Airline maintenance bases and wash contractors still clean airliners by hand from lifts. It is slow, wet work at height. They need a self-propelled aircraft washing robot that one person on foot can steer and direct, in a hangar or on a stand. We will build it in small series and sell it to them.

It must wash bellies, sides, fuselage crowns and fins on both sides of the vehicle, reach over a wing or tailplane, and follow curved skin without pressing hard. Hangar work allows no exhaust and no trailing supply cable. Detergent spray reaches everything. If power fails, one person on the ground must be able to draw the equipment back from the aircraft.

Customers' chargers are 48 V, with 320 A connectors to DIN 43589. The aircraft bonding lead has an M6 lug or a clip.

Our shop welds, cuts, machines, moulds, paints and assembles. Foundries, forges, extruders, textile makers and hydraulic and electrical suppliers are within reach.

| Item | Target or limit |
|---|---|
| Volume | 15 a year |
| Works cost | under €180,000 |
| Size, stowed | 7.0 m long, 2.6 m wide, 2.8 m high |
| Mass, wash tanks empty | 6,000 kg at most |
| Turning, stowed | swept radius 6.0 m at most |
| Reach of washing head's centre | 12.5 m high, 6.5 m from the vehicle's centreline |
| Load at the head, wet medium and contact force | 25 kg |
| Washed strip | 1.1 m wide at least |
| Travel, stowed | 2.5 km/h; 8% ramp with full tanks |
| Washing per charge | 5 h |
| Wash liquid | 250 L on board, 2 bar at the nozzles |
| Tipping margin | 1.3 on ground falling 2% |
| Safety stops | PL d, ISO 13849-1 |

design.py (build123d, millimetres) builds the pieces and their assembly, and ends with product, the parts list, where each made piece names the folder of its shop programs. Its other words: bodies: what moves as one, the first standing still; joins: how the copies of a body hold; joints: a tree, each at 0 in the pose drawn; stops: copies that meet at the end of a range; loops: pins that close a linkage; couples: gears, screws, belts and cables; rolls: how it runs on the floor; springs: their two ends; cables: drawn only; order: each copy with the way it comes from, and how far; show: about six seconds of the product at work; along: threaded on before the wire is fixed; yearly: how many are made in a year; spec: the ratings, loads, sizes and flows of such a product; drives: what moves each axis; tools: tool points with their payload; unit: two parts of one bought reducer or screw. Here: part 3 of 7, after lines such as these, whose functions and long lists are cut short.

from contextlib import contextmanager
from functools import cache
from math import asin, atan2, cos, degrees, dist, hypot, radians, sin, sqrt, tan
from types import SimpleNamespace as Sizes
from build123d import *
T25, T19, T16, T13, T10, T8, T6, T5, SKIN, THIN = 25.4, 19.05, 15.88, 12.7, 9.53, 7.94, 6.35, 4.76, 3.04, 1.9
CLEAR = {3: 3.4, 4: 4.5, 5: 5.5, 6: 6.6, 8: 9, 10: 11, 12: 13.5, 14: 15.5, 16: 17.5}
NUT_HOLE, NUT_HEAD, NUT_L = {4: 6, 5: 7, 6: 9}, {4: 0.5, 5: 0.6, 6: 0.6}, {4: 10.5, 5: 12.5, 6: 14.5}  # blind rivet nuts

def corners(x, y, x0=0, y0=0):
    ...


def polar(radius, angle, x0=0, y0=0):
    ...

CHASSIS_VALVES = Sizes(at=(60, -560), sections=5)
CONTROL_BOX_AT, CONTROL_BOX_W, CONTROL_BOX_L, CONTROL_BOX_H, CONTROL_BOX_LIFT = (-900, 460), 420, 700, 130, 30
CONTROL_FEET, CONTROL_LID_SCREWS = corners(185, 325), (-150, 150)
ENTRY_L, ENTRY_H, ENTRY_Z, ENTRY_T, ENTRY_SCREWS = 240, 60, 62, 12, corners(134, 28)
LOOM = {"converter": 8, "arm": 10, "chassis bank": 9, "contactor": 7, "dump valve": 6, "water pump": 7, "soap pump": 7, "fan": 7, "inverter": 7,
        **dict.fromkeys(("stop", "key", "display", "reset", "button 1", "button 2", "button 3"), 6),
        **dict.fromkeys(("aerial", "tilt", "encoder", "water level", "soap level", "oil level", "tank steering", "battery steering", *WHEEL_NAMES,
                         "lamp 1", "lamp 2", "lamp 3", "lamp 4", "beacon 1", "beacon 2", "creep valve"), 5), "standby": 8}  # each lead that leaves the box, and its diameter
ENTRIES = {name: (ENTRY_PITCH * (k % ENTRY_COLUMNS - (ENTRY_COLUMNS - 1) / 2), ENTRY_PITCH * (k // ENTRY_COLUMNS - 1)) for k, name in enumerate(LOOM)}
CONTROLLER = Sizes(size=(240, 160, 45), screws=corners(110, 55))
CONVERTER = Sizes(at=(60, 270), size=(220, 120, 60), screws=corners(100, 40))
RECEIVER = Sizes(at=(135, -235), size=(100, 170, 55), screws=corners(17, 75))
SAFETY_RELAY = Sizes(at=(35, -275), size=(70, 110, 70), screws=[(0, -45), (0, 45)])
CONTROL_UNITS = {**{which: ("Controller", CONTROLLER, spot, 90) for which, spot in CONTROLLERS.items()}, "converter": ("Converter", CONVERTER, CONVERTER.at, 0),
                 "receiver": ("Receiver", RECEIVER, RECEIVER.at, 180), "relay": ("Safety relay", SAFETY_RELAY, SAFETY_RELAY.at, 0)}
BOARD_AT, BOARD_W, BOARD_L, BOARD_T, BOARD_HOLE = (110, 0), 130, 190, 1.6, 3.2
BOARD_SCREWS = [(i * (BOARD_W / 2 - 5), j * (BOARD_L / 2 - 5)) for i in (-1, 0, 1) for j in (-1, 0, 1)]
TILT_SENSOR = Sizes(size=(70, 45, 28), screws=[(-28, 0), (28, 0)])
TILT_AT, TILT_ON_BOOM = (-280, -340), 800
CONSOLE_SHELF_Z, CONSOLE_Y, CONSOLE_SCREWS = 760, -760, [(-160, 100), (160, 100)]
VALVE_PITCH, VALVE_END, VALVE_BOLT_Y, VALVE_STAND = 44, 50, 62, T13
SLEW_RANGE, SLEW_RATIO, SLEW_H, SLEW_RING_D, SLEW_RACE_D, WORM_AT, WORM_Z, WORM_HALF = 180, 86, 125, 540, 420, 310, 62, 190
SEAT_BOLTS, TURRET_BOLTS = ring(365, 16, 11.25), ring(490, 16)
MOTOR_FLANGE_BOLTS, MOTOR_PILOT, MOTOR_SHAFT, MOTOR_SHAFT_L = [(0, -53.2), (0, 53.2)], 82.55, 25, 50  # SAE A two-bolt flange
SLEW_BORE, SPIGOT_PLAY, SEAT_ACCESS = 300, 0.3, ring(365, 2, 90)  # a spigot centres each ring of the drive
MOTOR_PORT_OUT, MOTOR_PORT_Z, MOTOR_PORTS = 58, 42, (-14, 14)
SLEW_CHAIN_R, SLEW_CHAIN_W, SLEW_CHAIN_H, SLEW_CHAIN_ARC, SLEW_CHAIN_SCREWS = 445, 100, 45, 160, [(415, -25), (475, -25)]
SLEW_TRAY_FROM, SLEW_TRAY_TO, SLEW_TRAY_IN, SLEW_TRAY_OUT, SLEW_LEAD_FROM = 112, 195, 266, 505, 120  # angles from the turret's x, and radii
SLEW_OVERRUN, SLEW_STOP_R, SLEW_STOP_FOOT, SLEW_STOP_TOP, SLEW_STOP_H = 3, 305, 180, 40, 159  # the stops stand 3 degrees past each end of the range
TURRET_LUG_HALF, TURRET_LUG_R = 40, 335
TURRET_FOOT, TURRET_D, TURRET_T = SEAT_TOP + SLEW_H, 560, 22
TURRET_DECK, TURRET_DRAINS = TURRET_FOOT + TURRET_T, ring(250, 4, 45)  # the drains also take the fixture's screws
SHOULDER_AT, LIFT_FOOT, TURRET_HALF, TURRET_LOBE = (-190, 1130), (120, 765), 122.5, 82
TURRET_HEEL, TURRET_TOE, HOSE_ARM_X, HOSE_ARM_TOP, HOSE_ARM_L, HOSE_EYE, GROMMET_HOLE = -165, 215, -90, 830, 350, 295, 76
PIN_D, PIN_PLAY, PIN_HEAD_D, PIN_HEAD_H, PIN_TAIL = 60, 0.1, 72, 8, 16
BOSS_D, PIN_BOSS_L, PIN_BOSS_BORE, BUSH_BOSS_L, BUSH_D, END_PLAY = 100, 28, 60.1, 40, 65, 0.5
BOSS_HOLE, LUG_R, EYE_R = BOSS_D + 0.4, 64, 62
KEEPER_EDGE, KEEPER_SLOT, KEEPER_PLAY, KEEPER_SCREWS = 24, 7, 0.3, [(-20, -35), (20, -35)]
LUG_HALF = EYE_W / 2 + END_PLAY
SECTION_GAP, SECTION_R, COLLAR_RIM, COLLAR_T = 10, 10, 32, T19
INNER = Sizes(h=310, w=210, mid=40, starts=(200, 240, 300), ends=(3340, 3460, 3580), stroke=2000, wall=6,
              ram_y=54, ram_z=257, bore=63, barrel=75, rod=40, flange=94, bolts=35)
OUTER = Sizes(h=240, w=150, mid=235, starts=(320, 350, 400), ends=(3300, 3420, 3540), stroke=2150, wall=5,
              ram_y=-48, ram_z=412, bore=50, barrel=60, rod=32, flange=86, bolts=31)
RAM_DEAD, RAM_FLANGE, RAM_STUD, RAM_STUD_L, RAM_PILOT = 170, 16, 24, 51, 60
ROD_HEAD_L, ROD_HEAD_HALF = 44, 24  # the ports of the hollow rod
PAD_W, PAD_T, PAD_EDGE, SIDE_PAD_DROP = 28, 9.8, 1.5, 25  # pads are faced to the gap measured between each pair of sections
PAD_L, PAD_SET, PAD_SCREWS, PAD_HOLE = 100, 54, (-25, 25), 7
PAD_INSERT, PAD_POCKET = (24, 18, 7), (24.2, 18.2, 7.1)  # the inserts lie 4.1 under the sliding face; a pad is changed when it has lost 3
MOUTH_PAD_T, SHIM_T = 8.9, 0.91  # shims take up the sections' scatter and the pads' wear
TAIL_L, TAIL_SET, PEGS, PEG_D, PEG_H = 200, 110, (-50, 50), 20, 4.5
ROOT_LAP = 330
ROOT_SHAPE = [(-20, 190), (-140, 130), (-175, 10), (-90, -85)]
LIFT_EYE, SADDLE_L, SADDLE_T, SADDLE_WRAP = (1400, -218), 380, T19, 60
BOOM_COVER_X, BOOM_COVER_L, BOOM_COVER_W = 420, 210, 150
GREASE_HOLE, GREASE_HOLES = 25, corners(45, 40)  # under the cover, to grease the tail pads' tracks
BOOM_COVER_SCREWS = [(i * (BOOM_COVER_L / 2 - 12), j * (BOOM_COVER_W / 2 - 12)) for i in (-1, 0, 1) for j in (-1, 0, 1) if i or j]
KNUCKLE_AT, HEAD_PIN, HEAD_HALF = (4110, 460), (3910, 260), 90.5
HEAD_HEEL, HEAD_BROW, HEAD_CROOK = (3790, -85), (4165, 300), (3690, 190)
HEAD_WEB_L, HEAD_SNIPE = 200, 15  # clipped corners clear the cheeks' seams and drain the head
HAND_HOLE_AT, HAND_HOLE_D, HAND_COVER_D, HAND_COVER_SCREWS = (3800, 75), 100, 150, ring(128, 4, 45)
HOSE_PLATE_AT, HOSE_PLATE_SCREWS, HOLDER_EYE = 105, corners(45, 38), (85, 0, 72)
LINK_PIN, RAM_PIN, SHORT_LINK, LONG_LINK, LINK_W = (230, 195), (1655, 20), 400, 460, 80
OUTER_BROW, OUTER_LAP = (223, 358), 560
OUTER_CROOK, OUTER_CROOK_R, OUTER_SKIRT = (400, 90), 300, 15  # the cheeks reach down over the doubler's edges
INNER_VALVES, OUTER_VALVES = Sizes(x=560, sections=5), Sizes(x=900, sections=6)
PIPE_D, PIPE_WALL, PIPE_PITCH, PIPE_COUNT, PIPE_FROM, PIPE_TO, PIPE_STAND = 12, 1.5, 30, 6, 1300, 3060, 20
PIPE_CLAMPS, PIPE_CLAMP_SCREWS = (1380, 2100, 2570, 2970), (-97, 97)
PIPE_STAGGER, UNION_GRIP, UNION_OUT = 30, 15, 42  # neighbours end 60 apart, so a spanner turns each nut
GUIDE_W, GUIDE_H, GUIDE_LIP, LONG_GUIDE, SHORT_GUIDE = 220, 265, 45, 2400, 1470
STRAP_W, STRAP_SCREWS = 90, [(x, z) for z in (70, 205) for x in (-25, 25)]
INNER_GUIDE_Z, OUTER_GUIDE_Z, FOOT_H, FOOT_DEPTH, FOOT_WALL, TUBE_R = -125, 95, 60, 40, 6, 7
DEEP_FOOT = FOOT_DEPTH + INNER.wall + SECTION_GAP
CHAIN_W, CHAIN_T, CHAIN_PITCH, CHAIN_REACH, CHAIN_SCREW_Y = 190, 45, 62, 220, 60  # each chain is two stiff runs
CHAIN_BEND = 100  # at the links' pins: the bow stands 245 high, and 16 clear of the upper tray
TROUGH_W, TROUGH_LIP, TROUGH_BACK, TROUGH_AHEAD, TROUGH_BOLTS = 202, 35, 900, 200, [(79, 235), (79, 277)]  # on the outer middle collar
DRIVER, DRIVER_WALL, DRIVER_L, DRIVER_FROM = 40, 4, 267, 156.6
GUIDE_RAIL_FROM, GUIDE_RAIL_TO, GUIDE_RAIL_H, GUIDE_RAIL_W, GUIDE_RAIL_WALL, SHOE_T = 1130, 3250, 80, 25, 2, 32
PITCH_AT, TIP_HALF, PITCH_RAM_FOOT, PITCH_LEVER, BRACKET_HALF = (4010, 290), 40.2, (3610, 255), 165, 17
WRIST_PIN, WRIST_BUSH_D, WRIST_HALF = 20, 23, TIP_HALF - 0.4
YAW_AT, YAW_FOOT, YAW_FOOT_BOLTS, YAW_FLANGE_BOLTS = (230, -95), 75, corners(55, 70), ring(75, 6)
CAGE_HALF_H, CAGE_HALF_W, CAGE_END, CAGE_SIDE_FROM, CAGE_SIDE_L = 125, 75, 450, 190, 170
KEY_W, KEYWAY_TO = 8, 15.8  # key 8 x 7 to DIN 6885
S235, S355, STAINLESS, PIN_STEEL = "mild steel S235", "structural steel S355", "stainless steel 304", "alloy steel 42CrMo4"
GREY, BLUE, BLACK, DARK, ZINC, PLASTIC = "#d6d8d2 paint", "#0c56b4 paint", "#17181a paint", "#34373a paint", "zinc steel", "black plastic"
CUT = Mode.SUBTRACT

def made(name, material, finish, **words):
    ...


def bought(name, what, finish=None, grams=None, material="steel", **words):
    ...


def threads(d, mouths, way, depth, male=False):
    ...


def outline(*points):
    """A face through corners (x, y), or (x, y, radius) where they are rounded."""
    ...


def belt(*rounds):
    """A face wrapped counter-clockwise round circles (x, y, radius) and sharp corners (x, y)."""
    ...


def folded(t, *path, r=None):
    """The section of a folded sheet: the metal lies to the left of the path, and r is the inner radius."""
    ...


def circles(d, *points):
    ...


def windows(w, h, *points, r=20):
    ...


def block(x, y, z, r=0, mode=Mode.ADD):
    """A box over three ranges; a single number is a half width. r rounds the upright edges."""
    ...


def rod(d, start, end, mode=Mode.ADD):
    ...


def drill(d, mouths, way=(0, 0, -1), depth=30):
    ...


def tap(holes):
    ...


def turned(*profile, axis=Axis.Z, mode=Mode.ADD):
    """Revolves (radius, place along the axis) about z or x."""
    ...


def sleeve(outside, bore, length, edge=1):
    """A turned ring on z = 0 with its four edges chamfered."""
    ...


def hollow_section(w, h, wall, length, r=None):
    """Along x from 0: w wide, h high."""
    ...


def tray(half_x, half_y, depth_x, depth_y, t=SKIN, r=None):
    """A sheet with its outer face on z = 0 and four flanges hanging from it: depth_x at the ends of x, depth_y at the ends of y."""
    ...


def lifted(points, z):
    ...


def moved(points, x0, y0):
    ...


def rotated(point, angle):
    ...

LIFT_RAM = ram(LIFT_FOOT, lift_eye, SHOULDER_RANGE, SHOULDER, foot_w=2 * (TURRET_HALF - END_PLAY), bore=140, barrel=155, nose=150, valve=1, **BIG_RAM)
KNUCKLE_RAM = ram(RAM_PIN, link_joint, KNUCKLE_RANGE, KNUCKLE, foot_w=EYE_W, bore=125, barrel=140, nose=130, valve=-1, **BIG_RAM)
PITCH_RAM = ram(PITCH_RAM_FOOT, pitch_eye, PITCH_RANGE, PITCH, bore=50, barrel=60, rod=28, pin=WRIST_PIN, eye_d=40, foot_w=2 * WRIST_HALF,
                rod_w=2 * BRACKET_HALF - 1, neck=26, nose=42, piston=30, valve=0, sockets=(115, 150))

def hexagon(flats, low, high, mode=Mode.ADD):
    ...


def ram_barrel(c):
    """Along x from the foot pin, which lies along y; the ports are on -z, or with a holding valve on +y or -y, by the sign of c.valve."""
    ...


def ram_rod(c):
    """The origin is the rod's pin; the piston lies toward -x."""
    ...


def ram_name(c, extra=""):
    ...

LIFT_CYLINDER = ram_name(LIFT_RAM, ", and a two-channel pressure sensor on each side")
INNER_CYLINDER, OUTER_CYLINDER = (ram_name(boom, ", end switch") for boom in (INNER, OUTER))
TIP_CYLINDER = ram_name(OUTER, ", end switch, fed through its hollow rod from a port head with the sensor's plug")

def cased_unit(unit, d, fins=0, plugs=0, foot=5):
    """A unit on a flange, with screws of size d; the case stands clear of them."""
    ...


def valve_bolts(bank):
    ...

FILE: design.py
def valve_block(bank):
    half = bank.sections * VALVE_PITCH / 2
    with BuildPart() as part:
        block(half + VALVE_END, VALVE_BOLT_Y + 14, (0, 10), r=6)
        block(half + VALVE_END - 4, 46, (0, 85), r=4)
        with GridLocations(VALVE_PITCH, 0, bank.sections, 1):
            with Locations((0, 0, 55)):
                Box(VALVE_PITCH - 3, 124, 90)
            with Locations((0, 0, 62)):
                Cylinder(18, 250, rotation=(90, 0, 0))  # solenoids
            with Locations((0, -25, 110), (0, 25, 110)):
                Cylinder(11, 30)  # work ports
        drill(CLEAR[8], lifted(valve_bolts(bank), 10))
    return part.part


def bank_name(bank):
    return f"load-sensing proportional valve bank, {bank.sections} sections with port reliefs, hand overrides and a plug straight to the solenoids, shuttle for the load signal, CAN, sensor inputs, 24 V 40 W, 210 bar"


@bought("Valve bank", bank_name(CHASSIS_VALVES), BLACK, 17000, "cast iron")
def make_valve_bank():
    return valve_block(CHASSIS_VALVES)


@bought("Long valve bank", bank_name(OUTER_VALVES), BLACK, 19500, "cast iron")
def make_long_valve_bank():
    return valve_block(OUTER_VALVES)


@made("Control box", S235, GREY)
def make_control_box():
    half = CONTROL_BOX_W / 2
    units = [p for _, unit, spot, turn in CONTROL_UNITS.values() for p in moved([rotated(s, turn) for s in unit.screws], *spot)]
    with BuildPart() as box:
        extrude(Plane.XZ * folded(SKIN, (-half, CONTROL_BOX_H), (-half, 0), (half, 0), (half, CONTROL_BOX_H)), CONTROL_BOX_L / 2 - SKIN, both=True)
        drill(NUT_HOLE[5], lifted(units, SKIN))
        drill(CLEAR[6], lifted(CONTROL_FEET, SKIN))
        drill(CLEAR[3], lifted(moved(BOARD_SCREWS, *BOARD_AT), SKIN))
        with BuildSketch(Plane.YZ.offset(half)):
            with Locations((0, ENTRY_Z)):
                SlotOverall(ENTRY_L, ENTRY_H)
                with Locations(*ENTRY_SCREWS):
                    Circle(CLEAR[5] / 2)
        extrude(amount=-SKIN, mode=CUT)
    return box.part


@made("Control end", S235, GREY)
def make_control_end():
    """Welded tight all round."""
    half = CONTROL_BOX_W / 2
    with BuildPart() as end:
        with BuildSketch():
            add(outline((-half, 0, 2 * SKIN), (half, 0, 2 * SKIN), (half, CONTROL_BOX_H), (-half, CONTROL_BOX_H)))
            circles(NUT_HOLE[5], *((x, CONTROL_BOX_H - 15) for x in CONTROL_LID_SCREWS))
        extrude(amount=SKIN)
    return end.part


ENTRY_THREADS = threads(5, lifted(ENTRY_SCREWS, 0), (0, 0, 1), 9)


@bought("Entry plate", "cable entry plate 290 x 76 with 36 sealing membranes, strain relief and its own gasket, IP66", "grey plastic", 260, "PA6-GF30 and TPE", threads=ENTRY_THREADS)
def make_entry_plate():
    with BuildPart() as plate:
        block(ENTRY_SCREWS[-1][0] + 11, ENTRY_SCREWS[-1][1] + 10, (0, ENTRY_T), r=8)
        for name, spot in ENTRIES.items():
            drill(LOOM[name] + 0.2, lifted([spot], ENTRY_T))
        tap(ENTRY_THREADS)
    return plate.part


@bought("Control seal", "self-adhesive foam gasket 10 x 3, EPDM, pressed to 1.9", "black rubber", 12, "foam")
def make_control_seal():
    x, y = CONTROL_BOX_W / 2, CONTROL_BOX_L / 2
    with BuildPart() as seal:
        block(x, y, (0, THIN))
        chamfer(seal.faces().sort_by(Axis.Z)[-1].edges(), 1.2)
        block(x - 10, y - 10, (0, THIN), mode=CUT)
    return seal.part


@made("Control lid", S235, GREY)
def make_control_lid():
    with BuildPart() as lid:
        tray(CONTROL_BOX_W / 2 + THIN + 0.5, CONTROL_BOX_L / 2 + THIN + NUT_HEAD[5], 32, 32, THIN)
        drill(CLEAR[5], [(x, -CONTROL_BOX_L, -15 - 2 * THIN) for x in CONTROL_LID_SCREWS], (0, 1, 0), 2 * CONTROL_BOX_L)
    return lid.part


@bought("Controller", "mobile machine controller with two CAN ports and three sealed 35-way plugs, SIL 2, 24 V 10 W", "aluminium", 1200, "aluminium")
def make_controller():
    return cased_unit(CONTROLLER, 5, fins=12, plugs=3)


@bought("Converter", "isolated converter 48 V to 24 V, 600 W, fused", "black anodised aluminium", 1500, "aluminium")
def make_converter():
    return cased_unit(CONVERTER, 5, fins=12, plugs=2)


@bought("Receiver", "radio receiver 433 MHz with two stop contacts and CAN, 24 V 4 W", "yellow plastic", 550, "PC")
def make_receiver():
    return cased_unit(RECEIVER, 5, plugs=3)


@bought("Safety relay", "safety relay to ISO 13849 PL e: three two-channel inputs, monitored reset, feedback loop, two force-guided paths of 6 A, 24 V 4 W", "yellow plastic", 400, "PC")
def make_safety_relay():
    with BuildPart() as relay:
        add(cased_unit(SAFETY_RELAY, 5))
        for y in (-20, 20):
            block(30, (y - 6, y + 6), (SAFETY_RELAY.size[2], SAFETY_RELAY.size[2] + 8))  # plug-in terminals
    return relay.part


@bought("Tilt sensor", "two-axis inclination sensor, CAN, M12 plug, 24 V 1 W", PLASTIC, 120, "PBT-GF30")
def make_tilt_sensor():
    with BuildPart() as sensor:
        block(TILT_SENSOR.size[0] / 2, TILT_SENSOR.size[1] / 2, (0, 5), r=5)
        block(20, TILT_SENSOR.size[1] / 2, (0, TILT_SENSOR.size[2]), r=4)
        rod(13, (0, 0, 16), (0, -38, 16))
        drill(CLEAR[5], lifted(TILT_SENSOR.screws, 5))
    return sensor.part


@made("Relay board", "FR4", "green")
def make_relay_board():
    with BuildPart() as board:
        with BuildSketch():
            Rectangle(BOARD_W, BOARD_L)
            circles(BOARD_HOLE, *BOARD_SCREWS)
        extrude(amount=BOARD_T)
    return board.part


POST_M = 3  # thread, major diameter
POST_L = 10  # length
POST_AF = 5.5  # width across flats
POST_DEPTH = 5.0  # thread depth from each end; half of L where it runs right through


@bought("Standoff", "hexagon standoff M3 x 10, female-female, 5.5 across flats, brass", "brass", 1.76, "brass",
        threads=[*threads(3, [(0, 0, 0)], (0, 0, 1), POST_DEPTH), *threads(3, [(0, 0, POST_L)], (0, 0, -1), POST_DEPTH)])
def make_standoff():
    up = (Align.CENTER, Align.CENTER, Align.MIN)
    with BuildPart() as standoff:
        Cylinder(0.59 * POST_AF, POST_L, align=up)
        chamfer(standoff.edges().filter_by(GeomType.CIRCLE), 0.08 * POST_AF)  # turned ends, which cut the hexagon's corners
        with BuildSketch():
            RegularPolygon(POST_AF / 2, 6, major_radius=False, rotation=30)
        extrude(amount=POST_L, mode=Mode.INTERSECT)
        with Locations((0, 0, 0), (0, 0, POST_L - POST_DEPTH)):
            Cylinder(POST_M / 2, POST_DEPTH, align=up, mode=Mode.SUBTRACT)  # threads, at their major diameter
    return standoff.part


@made("Console shelf", S235, GREY)
def make_console_shelf():
    with BuildPart() as part:
        extrude(Plane.XZ * folded(THIN, (0, 115), (0, 0), (250, 0), (250, 70)), 190, both=True)
        drill(NUT_HOLE[5], [(0, y, z) for y, z in CONSOLE_SCREWS], (1, 0, 0))
    return part.part


@bought("Radio console", "radio console 433 MHz with joysticks, 4.3 inch display, stop button, harness lugs and its own battery", "#1d4fb0 plastic", 2200, "PC-ABS")
def make_radio_console():
    with BuildPart() as console:
        block(100, 165, (0, 90), r=45)
        block(112, 178, (70, 95), r=50)
        block((20, 90), 60, (90, 112), r=8)
        for y in (-95, 95):
            rod(14, (-25, y, 90), (-25, y, 150))
            rod(42, (-25, y, 90), (-25, y, 108))
        rod(34, (-50, 0, 90), (-50, 0, 125))
    return console.part


# Slewing drive and turret

SLEW_DRIVE = f"enclosed slewing ring 21 inch with self-locking worm gearbox {SLEW_RATIO}:1 and orbital motor 100 cm3, 12 kN m"
ENCODER_SCREWS = [(0, -38), (0, 38)]
ENCODER_THREADS = threads(5, [(-WORM_HALF, -WORM_AT, WORM_Z + v) for _, v in ENCODER_SCREWS], (1, 0, 0), 14)
RING_THREADS = threads(16, lifted(TURRET_BOLTS, SLEW_H), (0, 0, -1), 32)


@bought("Slew housing", SLEW_DRIVE, BLACK, 72000, "ductile iron", threads=ENCODER_THREADS)
def make_slew_housing():
    r = SLEW_RING_D / 2
    with BuildPart() as housing:
        turned((SLEW_BORE / 2, 0), (r + 22, 0), (r + 22, 108), (r + 4, 108), (r + 4, 15), (SLEW_RACE_D / 2, 15), (SLEW_RACE_D / 2, 100), (SLEW_BORE / 2, 100))
        rod(112, (-WORM_HALF, -WORM_AT, WORM_Z), (WORM_HALF, -WORM_AT, WORM_Z))
        block((WORM_HALF - 24, WORM_HALF), (-WORM_AT - 56, -WORM_AT + 56), (0, 2 * WORM_Z))
        turned((SLEW_RACE_D / 2, 15), (r + 4, 15), (r + 4, SLEW_H), (SLEW_RACE_D / 2, SLEW_H), mode=CUT)
        rod(82, (-110, -WORM_AT, WORM_Z), (110, -WORM_AT, WORM_Z), CUT)
        rod(50.1, (-WORM_HALF, -WORM_AT, WORM_Z), (WORM_HALF, -WORM_AT, WORM_Z), CUT)
        rod(MOTOR_PILOT + 0.05, (WORM_HALF - 8, -WORM_AT, WORM_Z), (WORM_HALF, -WORM_AT, WORM_Z), CUT)
        drill(CLEAR[16], lifted(SEAT_BOLTS, 100), depth=100)
        tap(ENCODER_THREADS)
    return housing.part


@bought("Slew ring", SLEW_DRIVE, "steel", 62000, threads=RING_THREADS)
def make_slew_ring():
    with BuildPart() as part:
        turned((SLEW_RACE_D / 2 + 0.05, 15.05), (SLEW_RING_D / 2, 15.05), (SLEW_RING_D / 2, SLEW_H), (SLEW_RACE_D / 2 + 0.05, SLEW_H))
        tap(RING_THREADS)
    return part.part


@bought("Slew worm", SLEW_DRIVE, "steel", 8400)
def make_slew_worm():
    r, end, shaft = WORM_AT - SLEW_RING_D / 2 - 0.2, WORM_HALF - 9, MOTOR_SHAFT / 2 - 0.01
    with BuildPart() as worm:
        turned((0, 1 - WORM_HALF), (25, 1 - WORM_HALF), (25, -109.9), (r, -109.9), (r, 109.9), (25, 109.9), (25, end), (shaft, end), (shaft, WORM_HALF + 39.9), (0, WORM_HALF + 39.9))
    return worm.part


ORBITAL_MOTOR = "orbital motor 100 cm3, SAE A flange, keyed shaft 25, 175 bar, 240 N m"
MOTOR_THREADS = threads(12, lifted(MOTOR_FLANGE_BOLTS, 0), (0, 0, 1), 16)

def orbital_motor(holes=()):
    """The flange's face is z = 0; the shaft points to -z and the ports to -x."""
    with BuildPart() as motor:
        extrude(belt((*MOTOR_FLANGE_BOLTS[0], 13), (0, 0, 48), (*MOTOR_FLANGE_BOLTS[1], 13), (0, 0, 48)), 16)
        turned((MOTOR_SHAFT / 2 + 0.03, -3), (MOTOR_PILOT / 2, -3), (MOTOR_PILOT / 2, 0), (36, 16), (36, 60), (45, 70), (45, 128, 6), (0, 128), (0, 40), (MOTOR_SHAFT / 2 + 0.03, 40))
        block((-48, -25), 28, (22, 62), r=4)
        for y in MOTOR_PORTS:
            rod(20, (-48, y, MOTOR_PORT_Z), (-MOTOR_PORT_OUT, y, MOTOR_PORT_Z))
        tap(holes)
        for spot in () if holes else MOTOR_FLANGE_BOLTS:
            rod(18, (*spot, 16), (*spot, 28))  # the maker's own screws
    return motor.part


@bought("Slew motor", SLEW_DRIVE, BLACK, 5400, "cast iron")
def make_slew_motor():
    return orbital_motor()


@bought("Brush motor", ORBITAL_MOTOR, BLACK, 5400, "cast iron", threads=MOTOR_THREADS)
def make_brush_motor():
    return orbital_motor(MOTOR_THREADS)


@bought("Motor shaft", ORBITAL_MOTOR, "steel", 350)
def make_motor_shaft():
    with BuildPart() as shaft:
        turned((0, -MOTOR_SHAFT_L), (MOTOR_SHAFT / 2 - 1, -MOTOR_SHAFT_L), (MOTOR_SHAFT / 2 - 0.01, 1 - MOTOR_SHAFT_L), (MOTOR_SHAFT / 2 - 0.01, 39.9), (0, 39.9))
        block((8, KEYWAY_TO - 0.3), KEY_W / 2 - 0.02, (4 - MOTOR_SHAFT_L, 36 - MOTOR_SHAFT_L))  # its key
    return shaft.part


@bought("Slew encoder", "multiturn absolute encoder 58, magnetic, CAN, 24 V 1 W", "aluminium", 350, "aluminium")
def make_slew_encoder():
    with BuildPart() as encoder:
        turned((0, 0), (45, 0), (45, 5), (29, 5), (29, 55, 4), (8, 55), (8, 68), (0, 68))
        drill(CLEAR[5], lifted(ENCODER_SCREWS, 5))
    return encoder.part


SLEW_CHAIN = "circular energy chain 100 x 45, radius 445, bend radius 85, with end brackets"


def slew_run(arc):
    """A run of the chain, from its end bracket on the x axis. The bow between the two runs rolls, and is left off"""
    r, half, high = SLEW_CHAIN_R, SLEW_CHAIN_W / 2, SLEW_CHAIN_H
    with BuildPart() as chain:
        with BuildSketch(Plane.XZ):
            with Locations((r, high / 2)):
                Rectangle(2 * half, high)
                Rectangle(2 * half - 12, high - 12, mode=CUT)
        revolve(axis=Axis.Z, revolution_arc=arc)
        with Locations((0, 0, high - 3)), PolarLocations(r, arc // 8, 4, arc // 8 * 8):
            Box(2 * half - 14, 38, 10, mode=CUT)
        block((r - half, r + half), (-45, 2), (0, 6))
        drill(CLEAR[6], lifted(SLEW_CHAIN_SCREWS, 6))
    return chain.part


@bought("Slew chain", SLEW_CHAIN, PLASTIC, 2400, "PA6-GF30")
def make_slew_chain():
    return slew_run(SLEW_CHAIN_ARC)


@bought("Slew chain lead", SLEW_CHAIN, PLASTIC, 2300, "PA6-GF30")
def make_slew_chain_lead():
    return slew_run(SLEW_CHAIN_ARC + 90 - SLEW_LEAD_FROM)


@made("Slew tray", S355, BLACK)
def make_slew_tray():
    """It laps the turret's base and carries the chain's upper run."""
    far = 2 * SLEW_TRAY_OUT
    with BuildPart() as part:
        with BuildSketch():
            Circle(SLEW_TRAY_OUT)
            Circle(SLEW_TRAY_IN, mode=CUT)
            add(outline((0, 0), polar(far, SLEW_TRAY_FROM), polar(far, SLEW_TRAY_TO)), mode=Mode.INTERSECT)
            circles(6, *(rotated(p, SLEW_LEAD_FROM) for p in SLEW_CHAIN_SCREWS))
        extrude(amount=T6)
    return part.part


@made("Slew stop", S355, DARK)
def make_slew_stop():
    """It stands on the seat, under the tray; the turret's lug meets its upright edge."""
    with BuildPart() as plate:
        extrude(outline((-SLEW_STOP_FOOT, 0), (0, 0), (0, SLEW_STOP_H), (-SLEW_STOP_TOP, SLEW_STOP_H), (-SLEW_STOP_FOOT, 15)), T19)
    return plate.part


@made("Turret lug", S355, BLUE)
def make_turret_lug():
    """It butts on the rim of the turret's base, at the back."""
    with BuildPart() as lug:
        with BuildSketch():
            RectangleRounded(TURRET_LUG_R, 2 * TURRET_LUG_HALF, 5, align=(Align.MAX, Align.CENTER))
            Circle(TURRET_D / 2, mode=CUT)
        extrude(amount=T19)
    return lug.part


@made("Turret base", S355, BLUE)
def make_turret_base():
    """Its underside, z = 0, is faced after welding and left bare. Its spigot centres it in the slewing ring."""
    with BuildPart() as base:
        with BuildSketch():
            Circle(TURRET_D / 2)
        extrude(amount=TURRET_T)
        with BuildSketch():
            Circle((SLEW_RACE_D - SPIGOT_PLAY) / 2)
        extrude(amount=TURRET_T - T25)
        Hole(100)
        drill(CLEAR[16], lifted(TURRET_BOLTS, TURRET_T))
        drill(40, lifted(SEAT_ACCESS, TURRET_T))  # for the key, to tighten the housing's screws as the turret is turned
        drill(CLEAR[8], lifted(TURRET_DRAINS, TURRET_T))
    return base.part


def cheek(face, t, *pins):
    """A plate with a hole for a boss at each pin."""
    with BuildPart() as plate:
        with BuildSketch():
            add(face)
            circles(BOSS_HOLE, *pins)
        extrude(amount=t)
    return plate.part


@made("Turret cheek", S355, BLUE)
def make_turret_cheek():
    return cheek(belt((TURRET_HEEL, TURRET_DECK), (TURRET_TOE, TURRET_DECK), (TURRET_TOE, TURRET_DECK + 25), (*LIFT_FOOT, TURRET_LOBE), (*SHOULDER_AT, 72)), T16, SHOULDER_AT, LIFT_FOOT)


@made("Turret back", S355, BLUE)
def make_turret_back():
    with BuildPart() as back:
        with BuildSketch():
            Rectangle(2 * TURRET_HALF, 240, align=(Align.CENTER, Align.MIN))
            windows(130, 90, (0, 85), r=40)  # hose way
        extrude(amount=T10)
    return back.part


@made("Hose arm", S235, BLUE)
def make_hose_arm():
    with BuildPart() as arm:
        extrude(Plane.XZ * folded(T5, (55, -45), (55, 0), (-55, 0), (-55, -45)), -HOSE_ARM_L)
        drill(GROMMET_HOLE, [(0, HOSE_EYE, 0)])
        drill(40, [(TURRET_BOLTS[5][0] - HOSE_ARM_X, TURRET_BOLTS[5][1] - TURRET_HALF - T16, 0)])  # for the socket wrench
    return arm.part


@bought("Grommet", "open grommet for a hole of 76 in plate of 5", "black rubber", 17, "rubber EPDM")
def make_grommet():
    r = GROMMET_HOLE / 2
    with BuildPart() as part:
        turned((r - 4, 3, 1), (r + 2, 3, 1), (r + 2, 0), (r, 0), (r, -T5), (r + 2, -T5), (r + 2, -T5 - 3, 1), (r - 4, -T5 - 3, 1))
    return part.part


# Pivots

@made("Pin boss", S355, BLUE)
def make_pin_boss():
    with BuildPart() as boss:
        sleeve(BOSS_D, PIN_BOSS_BORE, PIN_BOSS_L)
        drill(8, lifted(KEEPER_SCREWS, PIN_BOSS_L))
    return boss.part


@made("Bush boss", S355, BLUE)
def make_bush_boss():
    with BuildPart() as boss:
        sleeve(BOSS_D, BUSH_D, BUSH_BOSS_L)
    return boss.part


def pin_span(half):
    return 2 * (half + PIN_BOSS_L)


def pin(half):
    """For a fork whose inner faces lie that far from the middle; the head is under z = 0."""
    r, span = (PIN_D - PIN_PLAY) / 2, pin_span(half)
    with BuildPart() as part:
        turned((0, -PIN_HEAD_H), (PIN_HEAD_D / 2 - 1, -PIN_HEAD_H), (PIN_HEAD_D / 2, 1 - PIN_HEAD_H), (PIN_HEAD_D / 2, 0), (r, 0), (r, span + PIN_TAIL - 2), (r - 2, span + PIN_TAIL), (0, span + PIN_TAIL))
        block(r, (-r - 1, -KEEPER_EDGE), (span - KEEPER_PLAY, span - KEEPER_PLAY + KEEPER_SLOT), mode=CUT)
    return part.part


@made("Turret pin", PIN_STEEL, "chrome")
def make_turret_pin():
    return pin(TURRET_HALF)


@made("Head pin", PIN_STEEL, "chrome")
def make_head_pin():
    return pin(HEAD_HALF)


@made("Lug pin", PIN_STEEL, "chrome")
def make_lug_pin():
    return pin(LUG_HALF)


@made("Keeper", S355, ZINC)
def make_keeper():
    with BuildPart() as keeper:
        with BuildSketch():
            with Locations((0, -KEEPER_EDGE - 0.2)):
                RectangleRounded(66, 24, 4, align=(Align.CENTER, Align.MAX))
            circles(CLEAR[8], *KEEPER_SCREWS)
        extrude(amount=T6)
    return keeper.part


# Boom sections

def section_size(boom, k):
    step = 2 * (boom.wall + SECTION_GAP)
    return boom.w - k * step, boom.h - k * step


def pad_spots(boom, k):
    """Where pads lie between section k and the one round it: the way out, and the offset across that face. Those that carry the weight lie beside the webs."""
    lane = section_size(boom, k)[0] / 2 - SECTION_R - PAD_W / 2
    return [*((Vector(0, 0, s), Vector(0, y, 0)) for s in (-1, 1) for y in (-lane, lane)), *((Vector(0, s, 0), Vector(0, 0, -SIDE_PAD_DROP)) for s in (-1, 1))]


def on_wall(boom, k, x, out, offset):
    """That point of section k's outer face, with the section's axis on z = 0."""
    w, h = section_size(boom, k)
    return Vector(x, out.Y * w / 2, out.Z * h / 2) + offset


def section(boom, k, tapped=()):
    start = boom.starts[k]
    with BuildPart() as tube:
        hollow_section(*section_size(boom, k), boom.wall, boom.ends[k] - start - COLLAR_T * (k == 2), SECTION_R)
        for out, offset in pad_spots(boom, k) if k else ():
            drill(PEG_D, [on_wall(boom, k, TAIL_SET + x, out, offset) for x in PEGS], -out, boom.wall)
        for out, offset in pad_spots(boom, k + 1) if k < 2 else ():
            drill(CLEAR[6], [on_wall(boom, k, boom.ends[k] - start - PAD_SET + x, out, offset) for x in PAD_SCREWS], -out, boom.wall)
        for d, side, spots in tapped:
            drill(d, [(x - start, side * boom.w / 2, z) for x, z in spots], (0, -side, 0), boom.wall)
    return tube.part


@made("Inner base section", S355, BLUE)
def make_inner_base_section():
    x, top = BOOM_COVER_X - INNER.starts[0], INNER.h / 2
    with BuildPart() as tube:
        add(section(INNER, 0, [(5, -1, moved(TILT_SENSOR.screws, TILT_ON_BOOM, 90))]))
        drill(GREASE_HOLE, lifted(moved(GREASE_HOLES, x, 0), top), depth=INNER.wall)
        drill(6, lifted(moved(BOOM_COVER_SCREWS, x, 0), top), depth=INNER.wall)
    return tube.part


@made("Boom cover", S235, BLUE)
def make_boom_cover():
    with BuildPart() as cover:
        with BuildSketch():
            RectangleRounded(BOOM_COVER_L, BOOM_COVER_W, 12)
            circles(CLEAR[6], *BOOM_COVER_SCREWS)
        extrude(amount=SKIN)
    return cover.part


@made("Inner middle section", S355, BLUE)
def make_inner_middle_section():
    return section(INNER, 1)


@made("Inner end section", S355, BLUE)
def make_inner_end_section():
    return section(INNER, 2)


@made("Outer base section", S355, BLUE)
def make_outer_base_section():
    return section(OUTER, 0, [(5, -1, [(x, z) for x in PIPE_CLAMPS for z in PIPE_CLAMP_SCREWS]), (5, 1, moved(TILT_SENSOR.screws, TILT_ON_BOOM, 70))])


@made("Outer middle section", S355, BLUE)
def make_outer_middle_section():
    return section(OUTER, 1)


@made("Outer end section", S355, BLUE)
def make_outer_end_section():
    return section(OUTER, 2)


def collar(boom, k):
    """Round the mouth of section k, or across the end of the last. Its ear holds that stage's cylinder and the rod of the stage before."""
    (w, h), z = section_size(boom, k), boom.ram_z - boom.mid
    half, ear, top = w / 2 + COLLAR_RIM, abs(boom.ram_y) + boom.flange / 2 + 4, z + boom.flange / 2 + 4
    with BuildPart() as plate:
        with BuildSketch():
            side = [(half, -h / 2 - COLLAR_RIM + 8, 20), (half, h / 2 + 55), (ear, top, 12)] if half > ear + 10 else [(half, -h / 2 - COLLAR_RIM + 8, 20), (half, 0), (ear, h / 2 + 20), (ear, top, 12)]
            add(outline(*side, *((-p[0], *p[1:]) for p in side[::-1])))
            if k < 2:
                y = boom.ram_y * (1 - 2 * k)
                windows(w + 0.3, h + 0.3, (0, 0), r=SECTION_R)
                circles(RAM_PILOT + 0.5, (y, z))
                with Locations((y, z)):
                    Rectangle(boom.rod + 2, 100, align=(Align.CENTER, Align.MIN), mode=CUT)  # the rod drops in here
                circles(CLEAR[10], *corners(boom.bolts, boom.bolts, y, z))
            if k:
                circles(RAM_STUD + 1, (boom.ram_y * (3 - 2 * k), z))
            else:
                with Locations((-boom.ram_y, z + 50)):
                    SlotCenterToCenter(100, boom.barrel + 6, rotation=90, mode=CUT)  # the second barrel slides here
        extrude(amount=COLLAR_T)
    return plate.part


@made("Inner base collar", S355, BLUE)
def make_inner_base_collar():
    return collar(INNER, 0)


@made("Inner middle collar", S355, BLUE)
def make_inner_middle_collar():
    return collar(INNER, 1)


@made("Inner end plate", S355, BLUE)
def make_inner_end_plate():
    return collar(INNER, 2)


@made("Outer base collar", S355, BLUE)
def make_outer_base_collar():
    return collar(OUTER, 0)


@made("Outer middle collar", S355, BLUE)
def make_outer_middle_collar():
    with BuildPart() as plate:
        add(collar(OUTER, 1))
        drill(8, lifted(moved(TROUGH_BOLTS, 0, -OUTER.mid), COLLAR_T))
    return plate.part


@made("Outer end plate", S355, BLUE)
def make_outer_end_plate():
    return collar(OUTER, 2)


def slide_pad(length, t):
    """The back is z = 0."""
    with BuildPart() as pad:
        with BuildSketch():
            RectangleRounded(length, PAD_W, 6)
        extrude(amount=t)
        chamfer(pad.faces().sort_by(Axis.Z)[-1].edges(), PAD_EDGE)
    return pad.part


@made("Mouth pad", "PA6", "white plastic")
def make_mouth_pad():
    with BuildPart() as pad:
        add(slide_pad(PAD_L, MOUTH_PAD_T))
        with BuildSketch():
            with Locations(*((x, 0) for x in PAD_SCREWS)):
                RectangleRounded(*PAD_POCKET)
        extrude(amount=T5, mode=CUT)
        drill(PAD_HOLE, [(x, 0, MOUTH_PAD_T) for x in PAD_SCREWS])  # room for the screw's tip, and for grease
    return pad.part


@made("Pad insert", STAINLESS, "stainless steel")
def make_pad_insert():
    """Screwed tight to the section's wall, it keys the pad by a pocket in its back."""
    with BuildPart() as insert:
        with BuildSketch():
            RectangleRounded(*PAD_INSERT)
            circles(6, (0, 0))
        extrude(amount=T5)
    return insert.part


@made("Pad shim", STAINLESS, "stainless steel")
def make_pad_shim():
    with BuildPart() as shim:
        with BuildSketch():
            RectangleRounded(PAD_L, PAD_W, 6)
            circles(CLEAR[6], *((x, 0) for x in PAD_SCREWS))
        extrude(amount=SHIM_T)
    return shim.part


@made("Tail pad", "PA6", "white plastic")
def make_tail_pad():
    with BuildPart() as pad:
        add(slide_pad(TAIL_L, PAD_T))
        for x in PEGS:
            rod(PEG_D - 0.4, (x, 0, 0), (x, 0, -PEG_H))
    return pad.part


def telescope_threads(boom):
    return threads(10, [(0, y, z) for y, z in corners(boom.bolts, boom.bolts)], (-1, 0, 0), RAM_FLANGE)


def telescope_barrel(boom):
    """The flange's face is x = 0, and the barrel lies behind it."""
    tail, r = -boom.stroke - RAM_DEAD, boom.barrel / 2
    with BuildPart() as barrel:
        turned((0, tail), (r, tail), (r, 0), (RAM_PILOT / 2, 0), (RAM_PILOT / 2, COLLAR_T), (boom.rod / 2 + 0.05, COLLAR_T), (boom.rod / 2 + 0.05, tail + 70 + boom.stroke),
               (boom.bore / 2, tail + 70 + boom.stroke), (boom.bore / 2, tail + 20), (0, tail + 20), axis=Axis.X)
        block((-RAM_FLANGE, 0), boom.flange / 2, boom.flange / 2)
        rod(boom.rod + 0.1, (-RAM_FLANGE, 0, 0), (0, 0, 0), CUT)
        block((tail + 5, tail + 45), 16, (r - 4, r + 34))
        block((-150, -70), 22, (r - 4, r + 42), r=4)  # holding valve
        rod(12, (tail + 40, 0, r + 22), (-140, 0, r + 22))
        tap(telescope_threads(boom))
    return barrel.part


def telescope_rod(boom):
    """Closed, in the barrel's frame: its shoulder bears on the next collar."""
    tail, shoulder = -boom.stroke - RAM_DEAD + 20, boom.ends[1] - boom.ends[0]
    with BuildPart() as part:
        turned((0, tail), (boom.bore / 2 - 0.05, tail), (boom.bore / 2 - 0.05, tail + 50), (boom.rod / 2, tail + 50), (boom.rod / 2, shoulder),
               (RAM_STUD / 2, shoulder), (RAM_STUD / 2, shoulder + RAM_STUD_L), (0, shoulder + RAM_STUD_L), axis=Axis.X)
    return part.part


STUD_THREAD = threads(RAM_STUD, [(INNER.ends[1] - INNER.ends[0] + 5, 0, 0)], (1, 0, 0), RAM_STUD_L - 5, True)


@bought("Inner barrel", INNER_CYLINDER, DARK, 25000, threads=telescope_threads(INNER))
def make_inner_barrel():
    return telescope_barrel(INNER)


@bought("Inner rod", INNER_CYLINDER, "chrome", 23000, threads=STUD_THREAD)
def make_inner_rod():
    return telescope_rod(INNER)


@bought("Outer barrel", OUTER_CYLINDER, DARK, 18000, threads=telescope_threads(OUTER))
def make_outer_barrel():
    return telescope_barrel(OUTER)


@bought("Outer rod", OUTER_CYLINDER, "chrome", 15000, threads=STUD_THREAD)
def make_outer_rod():
    return telescope_rod(OUTER)


@bought("Tip barrel", TIP_CYLINDER, DARK, 18000, threads=telescope_threads(OUTER))
def make_tip_barrel():
    return telescope_barrel(OUTER)


@bought("Tip rod", TIP_CYLINDER, "chrome", 12500, threads=STUD_THREAD)
def make_tip_rod():
    shoulder = OUTER.ends[2] - OUTER.ends[1]
    with BuildPart() as part:
        add(telescope_rod(OUTER))
        block((shoulder - ROD_HEAD_L, shoulder), ROD_HEAD_HALF, ROD_HEAD_HALF)  # the port head
    return part.part


def barrel_rest(boom):
    high = boom.ram_z - boom.mid - boom.h / 2
    with BuildPart() as rest:
        with BuildSketch():
            Rectangle(boom.barrel, high - 12, align=(Align.CENTER, Align.MIN))
            circles(boom.barrel + 0.4, (0, high))
        extrude(amount=T13)
    return rest.part


@made("Inner barrel rest", S355, BLUE)
def make_inner_barrel_rest():
    return barrel_rest(INNER)


@made("Outer barrel rest", S355, BLUE)
def make_outer_barrel_rest():
    return barrel_rest(OUTER)


INNER_LOW, INNER_HIGH, OUTER_LOW, OUTER_HIGH = (b.mid + s * b.h / 2 for b in (INNER, OUTER) for s in (-1, 1))
HEAD_FROM, TIP_FROM = INNER.ends[2], OUTER.ends[2]


@made("Root cheek", S355, BLUE)
def make_root_cheek():
    low, high = INNER_LOW + 15, INNER_HIGH - 15
    return cheek(outline((ROOT_LAP, low, 15), (ROOT_LAP, high, 15), (INNER.starts[0], high), (150, INNER_HIGH), *((*p, 40) for p in ROOT_SHAPE), (100, INNER_LOW), (INNER.starts[0], low)), T13, (0, 0))


@made("Root cap", S235, BLUE)
def make_root_cap():
    with BuildPart() as cap:
        extrude(Plane.XZ * folded(T5, (INNER.starts[0], INNER_HIGH - 1), (-18, 184), (-133, 125), (-167, 10), (-110, -55), r=2 * T5), INNER.w / 2, both=True)
    return cap.part


def saddle(boom):
    """Under the boom from web to web: it takes the lugs' load past the thin wall."""
    with BuildPart() as part:
        with BuildSketch():
            RectangleRounded(SADDLE_L, boom.w, 6)
        extrude(amount=-SADDLE_T)
    return part.part


@made("Inner saddle", S355, BLUE)
def make_inner_saddle():
    return saddle(INNER)


@made("Outer saddle", S355, BLUE)
def make_outer_saddle():
    return saddle(OUTER)


@made("Saddle cheek", S355, BLUE)
def make_saddle_cheek():
    """It laps the saddle's edge and the boom's web; the boom's underside is y = 0."""
    half = SADDLE_L / 2 - 6
    with BuildPart() as plate:
        extrude(outline((-half, 6 - SADDLE_T), (half, 6 - SADDLE_T), (half, SADDLE_WRAP, 40), (-half, SADDLE_WRAP, 40)), T5)
    return plate.part


SADDLE_SHIFT = 90


@made("Outer doubler", S355, BLUE)
def make_outer_doubler():
    """The knuckle's cylinder bends and pulls the boom between its root and the saddle: this strip takes the pull on into the cheeks."""
    with BuildPart() as strip:
        block((OUTER.starts[0], RAM_PIN[0] + SADDLE_SHIFT - SADDLE_L / 2), OUTER.w / 2, (-T10, 0))
    return strip.part


def ram_lug(drop):
    """The pin is at the origin, that far under the saddle."""
    return cheek(belt((0, 0, EYE_R), (SADDLE_SHIFT + SADDLE_L / 2 - 15, drop - 8), (SADDLE_SHIFT + SADDLE_L / 2 - 15, drop), (-EYE_R, drop)), T13, (0, 0))


@made("Lift lug", S355, BLUE)
def make_lift_lug():
    return ram_lug(INNER_LOW - SADDLE_T - LIFT_EYE[1])


@made("Knuckle lug", S355, BLUE)
def make_knuckle_lug():
    return ram_lug(OUTER_LOW - SADDLE_T - RAM_PIN[1])


@bought("Lift barrel", LIFT_CYLINDER, BLACK, 57000)
def make_lift_barrel():
    return ram_barrel(LIFT_RAM)


@bought("Lift rod", LIFT_CYLINDER, "chrome", 37000)
def make_lift_rod():
    return ram_rod(LIFT_RAM)


@bought("Knuckle barrel", ram_name(KNUCKLE_RAM), DARK, 45000)
def make_knuckle_barrel():
    return ram_barrel(KNUCKLE_RAM)


@bought("Knuckle rod", ram_name(KNUCKLE_RAM), "chrome", 36000)
def make_knuckle_rod():
    return ram_rod(KNUCKLE_RAM)


@made("Head cheek", S355, BLUE)
def make_head_cheek():
    throat = (HEAD_CROOK[0] + 110, HEAD_CROOK[1] + 80)
    with BuildSketch() as face:
        add(belt((HEAD_FROM, HEAD_HEEL[1]), HEAD_HEEL, HEAD_BROW, (*KNUCKLE_AT, LUG_R), throat, (HEAD_FROM, HEAD_CROOK[1])))
        add(outline((HEAD_FROM, HEAD_CROOK[1]), HEAD_CROOK, throat, (HEAD_FROM, 400)), mode=CUT)
        circles(HAND_HOLE_D, HAND_HOLE_AT)
        circles(6, *moved(HAND_COVER_SCREWS, *HAND_HOLE_AT))
    return cheek(face.sketch, T13, KNUCKLE_AT, HEAD_PIN)


HEAD_WEB_Z = INNER.mid + (section_size(INNER, 2)[1] - INNER.wall) / 2


@made("Head web", S355, BLUE)
def make_head_web():
    """Between the cheeks, in line with the end section's upper wall: it carries that wall's load on past the end plate."""
    with BuildPart() as web:
        block((0, HEAD_WEB_L), HEAD_HALF, T10 / 2)
        chamfer(web.faces().sort_by(Axis.X)[0].edges().filter_by(Axis.Z), HEAD_SNIPE)
    return web.part


@made("Hand cover", S235, BLUE)
def make_hand_cover():
    with BuildPart() as cover:
        with BuildSketch():
            Circle(HAND_COVER_D / 2)
            circles(CLEAR[6], *HAND_COVER_SCREWS)
        extrude(amount=SKIN)
    return cover.part


HEAD_BACK = [(HEAD_FROM, HEAD_HEEL[1] + 7), (HEAD_HEEL[0] - 3, HEAD_HEEL[1] + 7), (HEAD_BROW[0] - 7, HEAD_BROW[1] + 3)]
HEAD_SLOPE = degrees(atan2(HEAD_BACK[2][1] - HEAD_BACK[1][1], HEAD_BACK[2][0] - HEAD_BACK[1][0]))
HOSE_PLATE = Pos(HEAD_BACK[1][0], 0, HEAD_BACK[1][1]) * Rot(0, -HEAD_SLOPE, 0) * Pos(HOSE_PLATE_AT, 0) * Rot(180, 0, 0)


@made("Head back", S235, BLUE)
def make_head_back():
    with BuildPart() as back:
        extrude(Plane.XZ * folded(T6, *HEAD_BACK, r=12), HEAD_HALF, both=True)
        chamfer(back.faces().sort_by(Axis.X)[0].edges().filter_by(Axis.Z), HEAD_SNIPE)
        drill(6, [(HOSE_PLATE * Pos(*spot)).position for spot in HOSE_PLATE_SCREWS], -HOSE_PLATE.z_axis.direction, T6)
    return back.part


@made("Hose holder", S235, BLUE)
def make_hose_holder():
    """Its eye carries the wash hose and the bus over the knuckle."""
    with BuildPart() as holder:
        extrude(Plane.XZ * folded(T5, (-65, 0), (HOLDER_EYE[0], 0), (HOLDER_EYE[0], 125)), 58, both=True)
        drill(CLEAR[6], lifted(HOSE_PLATE_SCREWS, T5))
        drill(GROMMET_HOLE, [HOLDER_EYE], (-1, 0, 0))
    return holder.part


@made("Outer cheek", S355, BLUE)
def make_outer_cheek():
    low, high = OUTER_LOW - OUTER_SKIRT, OUTER_HIGH - 15
    with BuildSketch() as face:
        add(belt((0, 0, LUG_R), OUTER_CROOK, (OUTER_LAP, low), (OUTER_LAP - 100, high), (OUTER.starts[0], high), OUTER_BROW))
        fillet(face.vertices().sort_by_distance((*OUTER_CROOK, 0))[0], OUTER_CROOK_R)
    return cheek(face.sketch, T13, (0, 0), LINK_PIN)


@made("Outer back", S235, BLUE)
def make_outer_back():
    with BuildPart() as back:
        extrude(Plane.XZ * folded(T6, (OUTER.starts[0], OUTER_HIGH), (OUTER_BROW[0] + 3, OUTER_HIGH), (-2, 82), r=12), OUTER.w / 2, both=True)
    return back.part


def link(length, t):
    with BuildPart() as plate:
        with BuildSketch():
            with Locations((0, 0), (length, 0)):
                Circle(EYE_R)
            Rectangle(length, LINK_W, align=(Align.MIN, Align.CENTER))
            fillet([v for v in vertices() if abs(abs(v.Y) - LINK_W / 2) < 1e-6], 80)
            circles(BOSS_HOLE, (0, 0), (length, 0))
        extrude(amount=t)
    return plate.part


@made("Short link", S355, DARK)
def make_short_link():
    return link(SHORT_LINK, T16)


@made("Long link", S355, DARK)
def make_long_link():
    return link(LONG_LINK, T16)


SHORT_LINK_HALF = LUG_HALF + 12


@made("Link web", S355, DARK)
def make_link_web():
    with BuildPart() as web:
        with BuildSketch():
            RectangleRounded(150, 2 * SHORT_LINK_HALF, 2)
        extrude(amount=T13)
    return web.part


# Chain guides, chains and pipes

def guide_tray(length):
    with BuildPart() as part:
        extrude(Plane.YZ * folded(THIN, (-GUIDE_W / 2, GUIDE_LIP), (-GUIDE_W / 2, 0), (GUIDE_W / 2, 0), (GUIDE_W / 2, GUIDE_LIP)), -length)
        drill(CLEAR[6], lifted(CHAIN_FOOT_SCREWS, THIN))
    return part.part


@made("Long tray", S235, BLACK)
def make_long_tray():
    return guide_tray(LONG_GUIDE)


@made("Short tray", S235, BLACK)
def make_short_tray():
    return guide_tray(SHORT_GUIDE)


@made("Guide strap", S235, BLACK)
def make_guide_strap():
    with BuildPart() as strap:
        with BuildSketch():
            with Locations((0, GUIDE_H / 2)):
                RectangleRounded(STRAP_W, GUIDE_H - 24, 5)
            circles(CLEAR[6], *STRAP_SCREWS)
        extrude(amount=T5)
    return strap.part


@made("Guide tie", S235, BLACK)
def make_guide_tie():
    with BuildPart() as tie:
        with BuildSketch():
            with Locations((0, GUIDE_H / 2)):
                RectangleRounded(28, GUIDE_H - 24, 4)
        extrude(amount=SKIN)
    return tie.part


def guide_foot(depth):
    with BuildPart() as foot:
        hollow_section(depth, FOOT_H, FOOT_WALL, STRAP_W, SECTION_R)
        drill(6, [(STRAP_W / 2 + x, depth / 2, 0) for x, _ in STRAP_SCREWS[:2]], (0, -1, 0), FOOT_WALL)
    return foot.part


@made("Guide foot", S355, BLUE)
def make_guide_foot():
    return guide_foot(FOOT_DEPTH)


@made("Deep guide foot", S355, BLUE)
def make_deep_guide_foot():
    return guide_foot(DEEP_FOOT)


@made("Guide rail", S355, BLUE)
def make_guide_rail():
    with BuildPart() as rail:
        hollow_section(GUIDE_RAIL_W, GUIDE_RAIL_H, GUIDE_RAIL_WALL, GUIDE_RAIL_TO - GUIDE_RAIL_FROM)
    return rail.part


@made("Guide shoe", "PA6", "black plastic")
def make_guide_shoe():
    with BuildPart() as shoe:
        with BuildSketch():
            RectangleRounded(STRAP_W, STRAP_SCREWS[2][1] - STRAP_SCREWS[0][1] - GUIDE_RAIL_H - 0.6, 6)
        extrude(amount=SHOE_T)
        chamfer(shoe.faces().sort_by(Axis.Z)[-1].edges(), PAD_EDGE)
        drill(6, [(x, 0, SHOE_T) for x, _ in STRAP_SCREWS[:2]], depth=SHOE_T)
    return shoe.part


@made("Chain driver", S355, BLACK)
def make_chain_driver():
    with BuildPart() as arm:
        hollow_section(DRIVER, DRIVER, DRIVER_WALL, DRIVER_L, TUBE_R)
        drill(6, [(DRIVER_FROM + s * CHAIN_SCREW_Y, 0, -DRIVER / 2) for s in (-1, 1)], (0, 0, 1), DRIVER_WALL)
    return arm.part


CHAIN_R = CHAIN_BEND + CHAIN_T / 2
CHAIN_TOP = THIN + 2 * CHAIN_R
LONG_CHAIN, SHORT_CHAIN = (f"energy chain {CHAIN_W} x {CHAIN_T}, radius {CHAIN_BEND}, without camber, {metres} m, with end brackets" for metres in (5.1, 3.3))
CHAIN_FOOT_SCREWS = [(-25, s * CHAIN_SCREW_Y) for s in (-1, 1)]
CHAIN_THREADS = threads(6, lifted(CHAIN_FOOT_SCREWS, THIN), (0, 0, 1), 5)  # in the steel end bracket


TROUGH_Z = OUTER_GUIDE_Z + CHAIN_TOP - CHAIN_T - THIN
INNER_GUIDE_Y, OUTER_GUIDE_Y = (boom.w / 2 + FOOT_DEPTH + T5 + GUIDE_W / 2 for boom in (INNER, OUTER))


@made("Chain trough", S235, BLACK)
def make_chain_trough():
    """It rides out with the outer boom's middle section, under the chain's upper run: no span is longer than 2.1 m."""
    half = TROUGH_W / 2
    with BuildPart() as trough:
        extrude(Plane.YZ.offset(-TROUGH_BACK) * folded(THIN, (-half, TROUGH_LIP), (-half, 0), (half, 0), (half, TROUGH_LIP)), TROUGH_BACK + TROUGH_AHEAD)
    return trough.part


@made("Trough bracket", S355, BLACK)
def make_trough_bracket():
    root, tip, low = TROUGH_BOLTS[0][0] - 15, OUTER_GUIDE_Y + TROUGH_W / 2 - 6, TROUGH_BOLTS[0][1] - 18
    with BuildPart() as bracket:
        with BuildSketch():
            add(outline((root, low, 6), (root + 50, low), (tip, TROUGH_Z - 25, 6), (tip, TROUGH_Z), (root, TROUGH_Z, 6)))
            circles(CLEAR[8], *TROUGH_BOLTS)
        extrude(amount=T10)
    return bracket.part


def chain_run(start, end, z):
    """A straight run of links whose underside is at z."""
    with BuildSketch(Plane.YZ.offset(start), mode=Mode.PRIVATE) as links:
        with Locations((0, z + CHAIN_T / 2)):
            Rectangle(CHAIN_W, CHAIN_T)
            with GridLocations(60, 0, 3, 1):
                Rectangle(50, CHAIN_T - 10, mode=CUT)
    extrude(links.sketch, end - start)
    count = int((end - start - 20) / CHAIN_PITCH)
    with Locations(((start + end) / 2, 0, z + CHAIN_T / 2)), GridLocations(CHAIN_PITCH, 0, count, 1):
        Box(CHAIN_PITCH - 24, 170, CHAIN_T, mode=CUT)


def chain_loop(length):
    """The run that lies in the lower tray, and the bow at the guide's tail."""
    bow = CHAIN_R + 25 - length
    with BuildPart() as chain:
        with BuildSketch(Plane((bow, 0, THIN + CHAIN_R), x_dir=(0, 1, 0), z_dir=(1, 0, 0))):
            with Locations((0, CHAIN_T / 2 - CHAIN_R)):
                Rectangle(CHAIN_W, CHAIN_T)
                Rectangle(170, CHAIN_T - 10, mode=CUT)
        revolve(axis=Axis((bow, 0, THIN + CHAIN_R), (0, 1, 0)), revolution_arc=180)
        with Locations(Plane((bow, 0, THIN + CHAIN_R), x_dir=(-1, 0, 0), z_dir=(0, 1, 0))), PolarLocations(CHAIN_R - CHAIN_T / 2, 5, -72, 180):
            Box(CHAIN_T + 12, 34, 170, mode=CUT)
        chain_run(bow, -50, THIN)
        block((-55, -5), CHAIN_W / 2, (THIN, THIN + 5))
        tap(CHAIN_THREADS)
    return chain.part


def chain_lead(length):
    """The run that the moving section draws out."""
    with BuildPart() as chain:
        chain_run(CHAIN_R + 25.5 - length, CHAIN_REACH - DRIVER - 8, CHAIN_TOP - CHAIN_T)
        block((CHAIN_REACH - DRIVER - 13, CHAIN_REACH), CHAIN_W / 2, (CHAIN_TOP - 5, CHAIN_TOP))
        drill(CLEAR[6], [(CHAIN_REACH - DRIVER / 2, s * CHAIN_SCREW_Y, CHAIN_TOP) for s in (-1, 1)])
    return chain.part


@bought("Long chain loop", LONG_CHAIN, PLASTIC, 5200, "PA6-GF30", threads=CHAIN_THREADS)
def make_long_chain_loop():
    return chain_loop(LONG_GUIDE)


@bought("Long chain lead", LONG_CHAIN, PLASTIC, 4800, "PA6-GF30")
def make_long_chain_lead():
    return chain_lead(LONG_GUIDE)


@bought("Short chain loop", SHORT_CHAIN, PLASTIC, 3400, "PA6-GF30", threads=CHAIN_THREADS)
def make_short_chain_loop():
    return chain_loop(SHORT_GUIDE)


@bought("Short chain lead", SHORT_CHAIN, PLASTIC, 3100, "PA6-GF30")
def make_short_chain_lead():
    return chain_lead(SHORT_GUIDE)


PIPE_LEVELS = [(k - (PIPE_COUNT - 1) / 2) * PIPE_PITCH for k in range(PIPE_COUNT)]
PIPE_SHIFTS = [PIPE_STAGGER * (-1) ** k for k in range(PIPE_COUNT)]


@made("Oil pipe", STAINLESS, "stainless steel")
def make_oil_pipe():
    with BuildPart() as pipe:
        Cylinder(PIPE_D / 2, PIPE_TO - PIPE_FROM, align=(Align.CENTER, Align.CENTER, Align.MIN))
        Hole(PIPE_D / 2 - PIPE_WALL)
    return pipe.part


@bought("Pipe union", "straight cutting-ring union 12L to ISO 8434-1, with the hose's nut and ferrule, 400 bar", ZINC, 95)
def make_pipe_union():
    """The pipe's end is z = 0."""
    with BuildPart() as union:
        hexagon(22, -UNION_GRIP, 0)
        hexagon(19, 0, 12)
        hexagon(22, 12, 27)
        rod(16, (0, 0, 27), (0, 0, UNION_OUT))
        Hole(PIPE_D / 2 - PIPE_WALL)
        drill(PIPE_D, [(0, 0, 0)], depth=UNION_GRIP)
    return union.part


@bought("Pipe clamp", "multi-line pipe clamp, 6 x 12, polypropylene with steel cover", PLASTIC, 260, "PP")
def make_pipe_clamp():
    with BuildPart() as clamp:  # its two halves are drawn as one
        block(15, PIPE_CLAMP_SCREWS[1] + 10, (0, 2 * PIPE_STAND - 5), r=4)
        drill(PIPE_D, [(-15, y, PIPE_STAND) for y in PIPE_LEVELS], (1, 0, 0))
        drill(CLEAR[5], [(0, y, 40) for y in PIPE_CLAMP_SCREWS], depth=40)
    return clamp.part


# The wrist; the bracket's origin is the pitch pin, the cage's the middle of the yaw actuator

TIP_LOW, TIP_HIGH = 205, 338
BRACKET_FACE = YAW_AT[0] - YAW_FOOT - T13
PIVOT_TUBE_D = 44

@made("Tip cheek", S355, BLUE)
def make_tip_cheek():
    with BuildPart() as plate:
        with BuildSketch():
            add(belt((TIP_FROM, TIP_LOW - 45), (TIP_FROM + 130, TIP_LOW), (*PITCH_AT, TIP_HIGH - PITCH_AT[1]), (TIP_FROM, TIP_HIGH)))
            circles(WRIST_PIN, PITCH_AT, PITCH_RAM_FOOT)
        extrude(amount=T10)
    return plate.part


@made("Tip top", S355, BLUE)
def make_tip_top():
    with BuildPart() as plate:
        with BuildSketch():
            RectangleRounded(PITCH_AT[0] - 95 - TIP_FROM, 2 * TIP_HALF, 2, align=(Align.MIN, Align.CENTER))
        extrude(amount=T5)
    return plate.part


@bought("Pitch barrel", ram_name(PITCH_RAM), DARK, 3600)
def make_pitch_barrel():
    return ram_barrel(PITCH_RAM)


@bought("Pitch rod", ram_name(PITCH_RAM), "chrome", 1900)
def make_pitch_rod():
    return ram_rod(PITCH_RAM)


@made("Bracket cheek", S355, BLUE)
def make_bracket_cheek():
    with BuildPart() as plate:
        with BuildSketch():
            add(belt((0, 0, 36), (0, -PITCH_LEVER, 32), (BRACKET_FACE, YAW_AT[1] - 85), (BRACKET_FACE, YAW_AT[1] + 85)))
            circles(PIVOT_TUBE_D + 0.4, (0, 0))
            circles(WRIST_PIN, (0, -PITCH_LEVER))
        extrude(amount=T13)
    return plate.part


@made("Pivot tube", S355, BLUE)
def make_pivot_tube():
    with BuildPart() as tube:
        sleeve(PIVOT_TUBE_D, WRIST_BUSH_D, 2 * WRIST_HALF, 0.5)
    return tube.part


@made("Bracket face", S355, BLUE)
def make_bracket_face():
    with BuildPart() as plate:
        with BuildSketch():
            RectangleRounded(2 * CAGE_HALF_W, 200, 14)
            circles(CLEAR[12], *YAW_FOOT_BOLTS)
        extrude(amount=T13)
    return plate.part


YAW_ACTUATOR = "helical rotary actuator 180 degrees, 1700 N m at 210 bar, with bearings, dowelled flanges, holding valve and angle sensor"
YAW_FOOT_THREADS = threads(12, [(-YAW_FOOT, y, z) for y, z in YAW_FOOT_BOLTS], (1, 0, 0), 24)
YAW_FLANGE_THREADS = [t for s in (-1, 1) for t in threads(10, lifted(YAW_FLANGE_BOLTS, s * CAGE_HALF_H), (0, 0, -s), 18)]
